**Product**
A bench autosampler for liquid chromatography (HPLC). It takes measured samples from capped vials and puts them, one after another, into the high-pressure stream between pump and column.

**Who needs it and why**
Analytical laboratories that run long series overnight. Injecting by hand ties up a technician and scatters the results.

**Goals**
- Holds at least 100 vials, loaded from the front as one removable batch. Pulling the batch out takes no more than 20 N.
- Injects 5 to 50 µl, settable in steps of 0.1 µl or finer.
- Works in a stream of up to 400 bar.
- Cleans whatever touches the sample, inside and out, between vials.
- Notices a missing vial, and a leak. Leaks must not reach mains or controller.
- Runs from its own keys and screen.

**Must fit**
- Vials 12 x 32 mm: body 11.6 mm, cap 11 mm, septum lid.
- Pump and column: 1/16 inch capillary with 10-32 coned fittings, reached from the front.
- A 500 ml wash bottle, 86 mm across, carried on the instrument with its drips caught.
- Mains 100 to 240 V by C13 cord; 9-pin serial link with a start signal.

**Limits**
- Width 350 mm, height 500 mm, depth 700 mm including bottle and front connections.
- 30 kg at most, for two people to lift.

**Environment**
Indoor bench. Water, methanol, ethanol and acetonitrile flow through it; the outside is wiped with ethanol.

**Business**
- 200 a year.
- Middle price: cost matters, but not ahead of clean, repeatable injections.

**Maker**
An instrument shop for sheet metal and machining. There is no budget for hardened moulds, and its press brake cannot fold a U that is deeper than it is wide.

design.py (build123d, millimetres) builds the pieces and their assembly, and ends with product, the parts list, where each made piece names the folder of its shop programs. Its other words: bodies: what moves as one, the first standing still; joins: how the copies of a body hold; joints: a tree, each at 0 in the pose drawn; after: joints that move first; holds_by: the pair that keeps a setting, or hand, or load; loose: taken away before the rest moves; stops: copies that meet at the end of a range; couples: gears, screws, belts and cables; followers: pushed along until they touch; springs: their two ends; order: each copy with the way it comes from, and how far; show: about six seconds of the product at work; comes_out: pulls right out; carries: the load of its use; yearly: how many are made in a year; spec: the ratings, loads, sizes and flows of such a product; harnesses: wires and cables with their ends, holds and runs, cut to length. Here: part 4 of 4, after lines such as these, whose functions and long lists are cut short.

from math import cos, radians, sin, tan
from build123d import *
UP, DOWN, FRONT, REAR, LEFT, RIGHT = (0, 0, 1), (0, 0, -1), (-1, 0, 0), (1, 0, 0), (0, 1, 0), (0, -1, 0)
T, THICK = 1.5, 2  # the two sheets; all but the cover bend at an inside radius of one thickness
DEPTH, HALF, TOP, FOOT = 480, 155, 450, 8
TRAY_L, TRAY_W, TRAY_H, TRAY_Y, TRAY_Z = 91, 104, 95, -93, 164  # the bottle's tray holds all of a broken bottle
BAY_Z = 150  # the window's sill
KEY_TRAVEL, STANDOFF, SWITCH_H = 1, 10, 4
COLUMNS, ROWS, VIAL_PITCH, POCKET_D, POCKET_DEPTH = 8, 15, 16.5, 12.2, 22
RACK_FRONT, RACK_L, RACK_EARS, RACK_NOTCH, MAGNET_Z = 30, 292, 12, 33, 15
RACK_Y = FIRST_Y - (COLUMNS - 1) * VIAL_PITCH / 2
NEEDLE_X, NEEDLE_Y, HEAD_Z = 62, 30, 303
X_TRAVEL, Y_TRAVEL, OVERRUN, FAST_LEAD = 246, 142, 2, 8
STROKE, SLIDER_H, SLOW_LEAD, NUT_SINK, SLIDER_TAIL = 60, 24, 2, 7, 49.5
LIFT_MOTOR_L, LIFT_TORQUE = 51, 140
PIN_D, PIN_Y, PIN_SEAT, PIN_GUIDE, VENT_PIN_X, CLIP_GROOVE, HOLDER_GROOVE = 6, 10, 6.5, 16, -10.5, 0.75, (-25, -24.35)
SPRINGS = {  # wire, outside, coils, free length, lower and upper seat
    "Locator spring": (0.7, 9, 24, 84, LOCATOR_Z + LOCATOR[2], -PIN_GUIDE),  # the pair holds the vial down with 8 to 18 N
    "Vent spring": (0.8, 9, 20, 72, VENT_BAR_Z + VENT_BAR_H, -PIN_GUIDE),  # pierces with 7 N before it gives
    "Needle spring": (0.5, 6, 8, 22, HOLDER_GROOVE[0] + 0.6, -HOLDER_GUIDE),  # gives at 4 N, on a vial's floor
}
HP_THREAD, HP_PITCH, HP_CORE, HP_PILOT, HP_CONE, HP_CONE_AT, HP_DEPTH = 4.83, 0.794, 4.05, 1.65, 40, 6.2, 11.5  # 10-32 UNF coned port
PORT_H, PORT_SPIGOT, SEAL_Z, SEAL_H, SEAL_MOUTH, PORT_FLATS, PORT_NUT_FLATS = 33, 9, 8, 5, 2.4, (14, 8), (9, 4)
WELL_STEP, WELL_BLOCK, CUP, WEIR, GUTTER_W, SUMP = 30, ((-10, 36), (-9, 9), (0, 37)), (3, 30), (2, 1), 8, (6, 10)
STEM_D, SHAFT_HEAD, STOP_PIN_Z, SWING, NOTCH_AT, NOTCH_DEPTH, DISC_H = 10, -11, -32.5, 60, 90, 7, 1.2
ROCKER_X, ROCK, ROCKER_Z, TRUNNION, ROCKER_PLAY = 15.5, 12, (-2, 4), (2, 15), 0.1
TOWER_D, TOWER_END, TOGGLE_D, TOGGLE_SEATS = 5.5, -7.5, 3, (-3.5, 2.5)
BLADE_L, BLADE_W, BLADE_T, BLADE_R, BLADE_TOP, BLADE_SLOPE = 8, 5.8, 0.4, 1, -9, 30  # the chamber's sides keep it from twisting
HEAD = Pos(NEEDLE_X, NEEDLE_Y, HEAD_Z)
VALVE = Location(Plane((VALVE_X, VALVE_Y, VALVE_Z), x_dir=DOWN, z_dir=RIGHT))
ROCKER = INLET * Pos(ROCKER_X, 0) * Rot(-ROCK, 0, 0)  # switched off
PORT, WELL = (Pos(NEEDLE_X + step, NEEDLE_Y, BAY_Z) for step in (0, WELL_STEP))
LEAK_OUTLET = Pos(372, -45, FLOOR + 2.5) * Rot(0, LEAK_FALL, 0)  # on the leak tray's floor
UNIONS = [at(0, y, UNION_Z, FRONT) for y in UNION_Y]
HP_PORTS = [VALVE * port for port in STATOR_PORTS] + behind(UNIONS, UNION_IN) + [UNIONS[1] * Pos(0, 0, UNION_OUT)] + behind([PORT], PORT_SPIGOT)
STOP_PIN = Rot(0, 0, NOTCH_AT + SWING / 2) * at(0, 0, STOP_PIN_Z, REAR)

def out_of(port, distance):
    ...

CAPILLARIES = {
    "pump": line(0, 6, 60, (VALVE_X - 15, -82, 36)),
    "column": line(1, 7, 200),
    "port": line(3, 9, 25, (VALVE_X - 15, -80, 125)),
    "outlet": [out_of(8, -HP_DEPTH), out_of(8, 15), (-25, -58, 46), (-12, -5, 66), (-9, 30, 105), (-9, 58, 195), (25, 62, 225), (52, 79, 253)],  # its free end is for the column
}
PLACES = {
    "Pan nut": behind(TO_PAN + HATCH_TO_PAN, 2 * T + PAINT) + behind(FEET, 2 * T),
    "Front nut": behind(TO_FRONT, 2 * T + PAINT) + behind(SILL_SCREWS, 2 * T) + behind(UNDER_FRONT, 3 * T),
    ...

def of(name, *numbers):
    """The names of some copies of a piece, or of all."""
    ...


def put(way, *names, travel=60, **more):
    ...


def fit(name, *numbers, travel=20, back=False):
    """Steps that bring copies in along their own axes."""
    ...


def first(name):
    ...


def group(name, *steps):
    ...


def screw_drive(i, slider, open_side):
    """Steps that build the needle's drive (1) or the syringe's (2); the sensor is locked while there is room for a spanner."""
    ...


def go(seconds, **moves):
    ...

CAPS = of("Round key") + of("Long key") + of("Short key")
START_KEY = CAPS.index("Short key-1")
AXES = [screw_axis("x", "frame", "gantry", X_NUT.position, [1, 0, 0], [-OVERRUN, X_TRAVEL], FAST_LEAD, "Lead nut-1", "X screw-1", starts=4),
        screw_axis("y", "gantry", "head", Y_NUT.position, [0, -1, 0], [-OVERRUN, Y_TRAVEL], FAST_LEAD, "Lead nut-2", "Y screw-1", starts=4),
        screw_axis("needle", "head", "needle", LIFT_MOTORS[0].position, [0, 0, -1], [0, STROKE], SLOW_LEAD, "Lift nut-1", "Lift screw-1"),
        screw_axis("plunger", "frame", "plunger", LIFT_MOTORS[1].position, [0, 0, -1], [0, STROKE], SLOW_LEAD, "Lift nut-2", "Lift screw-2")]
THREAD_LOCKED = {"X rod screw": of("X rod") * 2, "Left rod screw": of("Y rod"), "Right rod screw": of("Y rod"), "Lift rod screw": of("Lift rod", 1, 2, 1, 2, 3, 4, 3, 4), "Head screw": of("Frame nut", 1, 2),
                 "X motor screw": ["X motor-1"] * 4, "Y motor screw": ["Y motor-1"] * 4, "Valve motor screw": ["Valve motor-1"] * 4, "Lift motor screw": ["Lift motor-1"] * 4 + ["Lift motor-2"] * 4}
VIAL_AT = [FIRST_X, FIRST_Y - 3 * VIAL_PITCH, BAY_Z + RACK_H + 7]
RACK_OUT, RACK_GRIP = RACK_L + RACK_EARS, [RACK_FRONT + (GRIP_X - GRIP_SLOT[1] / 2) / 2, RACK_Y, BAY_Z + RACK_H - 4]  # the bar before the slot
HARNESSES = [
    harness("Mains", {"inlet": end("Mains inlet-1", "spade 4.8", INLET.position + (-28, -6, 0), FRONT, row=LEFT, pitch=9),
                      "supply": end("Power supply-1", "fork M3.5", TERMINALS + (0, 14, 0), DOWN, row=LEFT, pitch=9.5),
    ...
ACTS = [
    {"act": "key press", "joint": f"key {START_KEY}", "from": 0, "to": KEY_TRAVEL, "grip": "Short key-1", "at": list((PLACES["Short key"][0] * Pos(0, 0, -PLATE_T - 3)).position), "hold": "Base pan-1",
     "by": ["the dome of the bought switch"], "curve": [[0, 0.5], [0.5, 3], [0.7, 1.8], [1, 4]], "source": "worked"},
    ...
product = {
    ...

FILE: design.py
    "joins": [
        *[[nut, f"{sheet}-1", "press"] for name, sheet in (("Pan nut", "Base pan"), ("Front nut", "Front panel"), ("Rear nut", "Rear panel"), ("Bulkhead nut", "Bulkhead"), ("Bay nut", "Bay"),
                                                         ("Plate nut", "Syringe plate"), ("Leak tray post", "Base pan"), ("X bush", "Left block"), ("Y bush", "Carriage"),
                                                         ("Rail nut", "Top rail"), ("Strip nut", "Hatch strip"), ("Console standoff", "Bezel"), ("Board standoff", "Bulkhead")) for nut in of(name)],
        *[[nut, f"Drive frame-{i // 2 + 1}", "press"] for i, nut in enumerate(of("Frame nut"))], *[[stud, "Bulkhead-1", "press"] for stud in of("Earth stud")],
        *[[nut, bracket, "press"] for nut, bracket in zip(of("Bracket nut"), ["Valve bracket-1"] * 2 + ["Motor bracket-1"] * 2)],
        *[[dowel, into, "press"] for dowel, into in zip(of("Dowel"), ["Carriage-1"] * 2 + ["Syringe plate-1"] * 2)],
        *[["Coupling-1", shaft, "clamp"] for shaft in ("Valve shaft-1", "Valve motor shaft-1")],
        ["Cover side-1", "Cover-1", "weld"], ["Window frame-1", "Bezel-1", "weld"], ["Tray plate-1", "Tray-1", "weld"], ["Tray end-1", "Tray-1", "weld"],  # laser welds
        ["Hatch strip-1", "Cover-1", "weld"],  # spot welds
        *[[bush, "Bezel-1", "weld"] for bush in of("Bezel bush")], ["Earth weld stud-1", "Cover-1", "weld"], ["Earth weld stud-2", "Hatch-1", "weld"],  # stud welds
        ["Plate foil-1", "Bezel-1", "glue"], ["Front plate-1", "Plate foil-1", "glue"],
        *[[switch, "Key board-1", "solder"] for switch in of("Key switch")], *[[plug, "Plinth-1", "snap"] for plug in of("Plug")],
        *[[mount, under, "glue"] for mount, under in zip(of("Tie mount"), ["Bulkhead-1"] * 4 + ["Motor bracket-1", "Bay-1"])],
        ["Vent needle-1", "Vent bar-1", "solder"], ["Vent pin-1", "Vent bar-1", "solder"], ["Plunger-1", "Plunger button-1", "solder"],  # torch brazed, all dry
        *[[pin, "Locator-1", "press"] for pin in of("Locator pin")], ["Needle ferrule-1", "Sample needle-1", "crimp"], ["Syringe seal-1", "Syringe head-1", "press"],
        ["Barrel-1", "Syringe head-1", "glue"],  # epoxy, on the dry side of the seal, cured in a clamp
        *[[screw, into, "glue"] for name, holes in THREAD_LOCKED.items() for screw, into in zip(of(name), holes)],  # thread-locking compound
        ["Finger fitting-1", "Port line-1", "crimp"],  # the port's cone closes its nose on the tube, and it lets go when unscrewed
        *[[pin, "Valve shaft-1", "press"] for pin in ["Stop pin-1", *of("Drive pin")]],
        *[[f"Ferrule-{n}", f"{tube}-1", "crimp"] for tube, ends in (("Pump line", (1, 7)), ("Column line", (2, 8)), ("Sample loop", (3, 6)), ("Port line", (4,)), ("Outlet line", (9,))) for n in ends],
    ],
    "joints": [
        *[joint for joints, _ in AXES for joint in joints],
        *[{"name": name, "type": "slide", "on": "needle", "moves": name, "at": list(HEAD.position + (x, 0, 0)), "axis": UP, "range": [0, travel]}
          for name, x, travel in (("locator", 0, 35), ("vent", VENT_PIN_X, 27), ("holder", 0, 3))],
        {"name": "valve", "type": "hinge", "on": "frame", "moves": "rotor", "at": list(VALVE.position), "axis": LEFT, "range": [0, SWING]},  # load to inject
        {"name": "rack", "type": "slide", "on": "frame", "moves": "rack", "at": [RACK_FRONT, RACK_Y, BAY_Z], "axis": FRONT, "range": [0, RACK_OUT], "comes_out": True},
        {"name": "vial", "type": "slide", "on": "rack", "moves": "vial", "at": VIAL_AT, "axis": UP, "range": [0, POCKET_DEPTH + 3], "loose": True, "after": {"rack": 170}},  # it is loaded with the rack drawn out, and stays in during a run
        {"name": "column nut", "type": "screw", "on": "frame", "moves": "column nut", "at": list(HP_PORTS[8].position), "axis": FRONT, "pitch": HP_PITCH, "range": [0, 6 * 360], "comes_out": True},
        {"name": "mains", "type": "hinge", "on": "frame", "moves": "rocker", "at": list(ROCKER.position), "axis": LEFT, "range": [0, 2 * ROCK], "holds_by": ["Contact blade-1", "Switch terminal-1"]},
        {"name": "toggle", "type": "slide", "on": "rocker", "moves": "toggle", "at": list(ROCKER.position), "axis": list(Plane(ROCKER).z_dir), "range": [0, TOWER_END - BLADE_TOP]},
        *[{"name": f"key {i}", "type": "slide", "on": "frame", "moves": f"key {i}", "at": list(place.position), "axis": REAR, "range": [0, KEY_TRAVEL]} for i, place in enumerate(PLACES["Key switch"])],
    ],
    "harnesses": HARNESSES,
    "carries": [{"on": ["Tray-1"], "newtons": 20}],  # a full 500 ml bottle, twice over
    "spec": {
        "volts": 230, "watts": 75, "bar": 400, "range_c": [10, 40], "size": [None, 2 * HALF, TOP], "grams": 26700,
        "mates": [["Rack-1", "vial 12x32 hole"], ["Vial-1", "vial 12x32"], ["Union-1", "10-32 port"], ["Stator-1", "10-32 port"], ["Port body-1", "10-32 port"],
                  ["Fitting nut-9", "10-32 fitting"], ["Needle holder-1", "1/4-28 port"], ["Wash well-1", "1/4-28 port"]],
        "wetted": ["Sample needle-1", "Needle ferrule-1", "Vent needle-1", "Wash well-1", "Syringe seal-1", "Barrel-1", "Plunger tip-1", "Syringe head-1", "Port body-1", "Port seal-1", "Stator-1", "Rotor seal-1", "Sample loop-1", "Union-1", "Union-2",
                   *[f"{name.title()} line-1" for name in CAPILLARIES]],
        "meets": ["water", "ethanol", "methanol", "acetonitrile"],
        "work": [{"drive": "needle motor", "by": "motor", "out": "needle", "travel": STROKE, "newtons": 38, "rated": LIFT_TORQUE},
                 {"drive": "plunger motor", "by": "motor", "out": "plunger", "travel": STROKE, "newtons": 15, "rated": LIFT_TORQUE},
                 *[{"drive": f"{axis} motor", "by": "motor", "out": axis, "travel": travel, "newtons": 10, "rated": 300} for axis, travel in (("x", X_TRAVEL), ("y", Y_TRAVEL))]],
        "loads": [{"in": name, "bar": 400} for name in ("Sample loop-1", "Pump line-1", "Column line-1", "Outlet line-1", "Union-1", "Union-2", "Stator-1")]
                 + [{"on": "Tray-1", "newtons": 100, "way": DOWN, "at": [DEPTH + TRAY_L - 10, TRAY_Y, TRAY_Z + T]}],
        "flows": [{"of": "water", "bar": 400, "in": list((UNIONS[0] * Pos(0, 0, 0.5)).position), "out": list((UNIONS[1] * Pos(0, 0, 0.5)).position), "open": {"valve": angle}, "bore": 0.25} for angle in (0, SWING)]
                 + [{"of": "water", "bar": 2, "in": list((PORT * Pos(0, 0, SEAL_Z - 2)).position), "out": list(out_of(4, -HP_DEPTH - 0.5)), "open": {"valve": 0}, "bore": 0.25}],
        "acts": ACTS,
    },
    "couples": [couple for _, couple in AXES],
    "followers": [{"joint": joint, "between": pieces, "toward": -1} for joint, pieces in (
        ("locator", ["Locator-1", "Port nut-1", "Wash well-1", "Vial-1"]), ("vent", ["Vent bar-1", "Locator-1"]), ("holder", ["Sample needle-1", "Vial-1"]),
        ("toggle", ["Contact blade-1", "Switch terminal-1"]))],
    "springs": [{"copy": copy, "from": [body, list(place.position)], "to": ["needle", [place.position.X, place.position.Y, HEAD_Z + SPRINGS[name][5]]]}
                for name, body in zip(SPRINGS, ("locator", "vent", "holder")) for copy, place in zip(of(name), PLACES[name])]
               + [{"copy": "Rocker spring-1", "from": ["toggle", list((ROCKER * Pos(0, 0, TOGGLE_SEATS[0])).position)], "to": ["rocker", list((ROCKER * Pos(0, 0, TOGGLE_SEATS[1])).position)]}],
    "stops": [{"joint": joint, "at": end, "between": pair} for joint, end, pair in (
        ("x", -OVERRUN, ["Left block-1", "Stop collar-1"]), ("x", X_TRAVEL, ["Left block-1", "Bulkhead-1"]),
        ("y", -OVERRUN, ["Carriage-1", "Left block-1"]), ("y", Y_TRAVEL, ["Carriage-1", "Right block-1"]),
        *[(joint, end, [slider, f"Drive frame-{i}"]) for i, joint, slider in ((1, "needle", "Slider-1"), (2, "plunger", "Plunger slider-1")) for end in (0, STROKE)],
        ("vent", 0, ["Pin clip-3", "Slider-1"]), ("holder", 0, ["Needle holder-1", "Slider-1"]),
        ("locator", 0, ["Pin clip-1", "Slider-1"]), ("rack", 0, ["Rack magnet-1", "Rack guide-1"]), ("column nut", 0, ["Fitting nut-9", "Ferrule-9"]),
        ("valve", 0, ["Stop pin-1", "Valve body-1"]), ("valve", SWING, ["Stop pin-1", "Valve body-1"]),
        ("mains", 0, ["Contact blade-1", "Mains inlet-1"]), ("mains", 2 * ROCK, ["Contact blade-1", "Switch terminal-2"]))],
    "order": [  # threaded pieces go in straight; fitting nuts and earth nuts stand in place before their tubes and lugs, and are tightened afterwards
        *first("Base pan-1"), *fit("Pan nut", travel=8), *fit("Leak tray post", back=True, travel=25), *put(DOWN, "Plinth-1"), *fit("Foot"), *fit("Foot screw"), *fit("Plug"),
        *put(UP, "Leak tray-1"), *fit("Leak tray screw"), *put(Plane(LEAK_OUTLET).z_dir, "Leak outlet-1"), *[step for name in ("Leak gasket-1", "Leak elbow-1") for step in put(-Plane(LEAK_OUTLET).z_dir, name)],
        *group("valve", group("rotor", first("Valve shaft-1"), put(RIGHT, *of("Drive pin")), put(RIGHT, "Isolation seal-1"), put(LEFT, "Thrust washer-1", "Thrust bearing-1")),
               first("Valve body-1"), *[put(RIGHT, disc) for disc in of("Disc spring")], put(RIGHT, "@rotor"), put(RIGHT, "Rotor seal-1"), put(RIGHT, "Stator-1"), fit("Stator set screw"), fit("Stator screw"),
               put(Plane(VALVE * STOP_PIN).z_dir, "Stop pin-1", travel=40), put(LEFT, "Valve bracket-1"), fit("Bracket nut", 1, 2, travel=8), fit("Valve screw"),
               fit("Valve sensor"), fit("Sensor nut", 5, 6, travel=40), put(LEFT, "Coupling-1"),
               group("valve motor", first("Motor bracket-1"), fit("Bracket nut", 3, 4, travel=8), fit("Tie mount", 5), put(LEFT, "Valve motor-1", "Valve motor shaft-1"), fit("Valve motor screw")), put(LEFT, "@valve motor"),
               fit("Ferrule", *range(1, 7)), fit("Fitting nut", *range(1, 7)), put(RIGHT, "Sample loop-1")),
        *put(UP, "@valve", travel=150), *fit("Floor screw", 7, 8, 9, 10),
        *group("syringe", group("plunger", first("Plunger button-1"), put(UP, "Plunger-1"), put(UP, "Plunger knob-1", travel=90), put(UP, "Plunger tip-1")),
               first("Syringe head-1"), put(DOWN, "Syringe seal-1"), put(DOWN, "Barrel-1"), put(DOWN, "@plunger", travel=90)),
        *group("syringe drive", group("syringe plate", first("Syringe plate-1"), fit("Plate nut", travel=8), fit("Dowel", 3, 4)), screw_drive(2, "Plunger slider-1", RIGHT),
               put(LEFT, "@syringe plate"), fit("Syringe screw", 1, 2), put(UP, "@syringe", travel=120), put(UP, "Selector-1"), fit("Syringe screw", 3, 4), fit("Tube fitting", 2, 3)),
        *group("bulkhead", first("Bulkhead-1"), fit("Bulkhead nut", travel=8), fit("Board standoff", back=True), fit("Earth stud", back=True), fit("Earth lock washer", 1, 2), fit("Earth nut", 1, 2), fit("Bulkhead grommet", travel=10),
               put(FRONT, "@syringe drive"), put(FRONT, "Leak sensor-1"), fit("Bulkhead screw", 3, 4, 5), put(REAR, "Power supply-1"), fit("Supply screw"), fit("Home sensor", 1), fit("Sensor nut", 1, travel=40)),
        *put(UP, "@bulkhead", travel=120), *fit("Floor screw", 3, 4),
        *group("bay", first("Bay-1"), fit("Bay nut", travel=8), put(UP, "Guide spacer-1"), put(UP, "Rack guide-1"), fit("Guide screw"), fit("Rack sensor"), fit("Sensor nut", 8, travel=40),
               put(UP, "Port body-1"), fit("Panel nut", 3), put(UP, "Port seal-1"), put(UP, "Port nut-1"), fit("Finger fitting"), put(UP, "Wash well-1"), fit("Well screw"), fit("Tube fitting", 4), fit("Drain fitting")),
        *put(FRONT, "@bay", travel=420), *fit("Bulkhead screw", 1, 2), *put(DOWN, "Port line-1"),
        *group("head", group("vent", first("Vent bar-1"), put(UP, "Vent pin-1"), put(DOWN, "Vent needle-1"), fit("Vent spring", travel=100)),
               group("locator", first("Locator-1"), fit("Locator pin"), fit("Locator spring", travel=100)), group("needle", first("Sample needle-1"), put(UP, "Needle ferrule-1")),
               screw_drive(1, "Slider-1", FRONT), put(UP, "Needle holder-1"), fit("Needle spring", back=True, travel=100), put(FRONT, "Holder clip-1", travel=10),
               put(DOWN, "@vent", travel=100), put(FRONT, "Pin clip-3", travel=10), put(DOWN, "@locator", travel=100), put(FRONT, *of("Pin clip", 1, 2), travel=10), put(UP, "@needle", travel=110), fit("Tube fitting", 1)),
        *group("carriage", group("guard", first("Needle guard-1"), put(UP, "Guard grommet-1", travel=10), fit("Vial sensor"), fit("Sensor nut", 7, travel=40)),
               first("Carriage-1"), fit("Y bush"), fit("Dowel", 1, 2), fit("Lead nut", 2), fit("Lead nut screw", 3, 4), put(FRONT, "@head"), fit("Head screw", travel=40), put(FRONT, "@guard", travel=90), fit("Guard screw")),
        *group("gantry", first("Left block-1"), fit("X bush"), fit("Lead nut", 1), fit("Lead nut screw", 1, 2), put(FRONT, "Loom arm-1"), fit("Loom arm screw"), put(LEFT, "Y motor-1", "Y screw-1", travel=220), fit("Y motor screw", travel=30),
               put(RIGHT, *of("Y rod")), fit("Left rod screw", travel=30), fit("Home sensor", 2, travel=40), fit("Sensor nut", 2), put(RIGHT, "@carriage", travel=200), put(RIGHT, "Right block-1"), fit("Rod washer"), fit("Right rod screw"),
               put(FRONT, *of("X rod"), travel=400), put(FRONT, "Stop collar-1", travel=80), put(LEFT, "Collar screw-1")),
        *put(UP, "@gantry", travel=260), *fit("X rod screw", 1, 2), *put(REAR, "X motor-1", "X screw-1", travel=330), *fit("X motor screw"),
        *group("front panel", first("Front panel-1"), fit("Front nut", travel=8)), *put(FRONT, "@front panel"), *fit("Floor screw", 1, 2), *fit("Bay screw"), *fit("X rod screw", 3, 4),
        *group("rail", first("Top rail-1"), fit("Rail nut", travel=8)), *put(UP, "@rail"), *fit("Rail screw"),
        *group("bezel", group("key board", first("Key board-1"), put(FRONT, *of("Key switch"), *CAPS)),
               first("Bezel-1"), put(REAR, "Window frame-1"), fit("Bezel bush", back=True), fit("Console standoff", back=True), put(FRONT, "Plate foil-1"), put(FRONT, "Front plate-1"), put(REAR, "Display-1"), put(REAR, "@key board"), fit("Console screw"),
               put(FRONT, "Union-1", "Union-2"), fit("Panel nut", 1, 2), fit("Ferrule", 7, 8), fit("Fitting nut", 7, 8)),
        *put(FRONT, "@bezel"), *[{"put": of("Bezel screw", *pair), "path": [[25, 0, 0], [0, side * 60, 0]]} for pair, side in (((1, 2), -1), ((3, 4), 1))], *put(REAR, "Pump line-1", travel=20), *put(REAR, "Column line-1", travel=20),
        *fit("Tie mount", 1, 2, 3, 4, 6, travel=10), *put(REAR, "Controller board-1"), *fit("Board screw"),
        *group("tray", first("Tray-1"), put(REAR, "Tray end-1"), put(FRONT, "Tray plate-1")),
        *group("rear panel", first("Rear panel-1"), fit("Rear nut", travel=8), fit("Rear grommet"), put(REAR, "Mains inlet-1", "Mains rocker-1", "Rocker spring-1", "Rocker plunger-1", "Contact blade-1", *of("Switch terminal")),
               put(FRONT, "Serial socket-1", "Fan-1"), put(REAR, "@tray"), fit("Rear screw"),
               fit("Jack post"), fit("Fan screw", travel=30), fit("Fan nut")),
        *put(REAR, "@rear panel"), *fit("Floor screw", 5, 6),
        *group("cover", first("Cover-1"), put(LEFT, "Cover side-1"), put(LEFT, "Hatch strip-1", travel=20), fit("Earth weld stud", 1), fit("Strip nut", travel=8), fit("Earth lock washer", 3), fit("Earth nut", 3)),
        *put(UP, "@cover", travel=450), *fit("Cover screw"),
        *group("hatch", first("Hatch-1"), fit("Earth weld stud", 2), fit("Earth lock washer", 4), fit("Earth nut", 4)), *put(RIGHT, "@hatch"), *fit("Hatch screw"),
        *group("rack", first("Rack-1"), put(REAR, "Rack magnet-1"), put(REAR, "Magnet screw-1"), put(UP, "Vial-1")), *put(FRONT, "@rack", travel=340),
        *fit("Ferrule", 9), *fit("Fitting nut", 9), *put(FRONT, "Outlet line-1"),
    ],
    "show": [
        {"move": {"mains": 2 * ROCK}, "seconds": 0.2}, {"move": {"rack": 170}, "seconds": 0.6}, {"move": {"rack": 0}, "seconds": 0.6},
        {"move": {f"key {START_KEY}": KEY_TRAVEL}, "seconds": 0.15}, {"move": {f"key {START_KEY}": 0}, "seconds": 0.15},
        go(0.5, x=VIAL_AT[0] - NEEDLE_X, y=NEEDLE_Y - VIAL_AT[1], plunger=3), go(0.5, needle=STROKE), go(0.3, plunger=9), go(0.4, needle=0),
        go(0.5, x=0, y=0), go(0.5, needle=STROKE), go(0.3, plunger=0), {"move": {"valve": SWING}, "seconds": 0.3}, go(0.4, needle=0),
        go(0.5, x=WELL_STEP, plunger=STROKE), go(0.4, needle=STROKE), go(0.5, plunger=0),
    ],
}
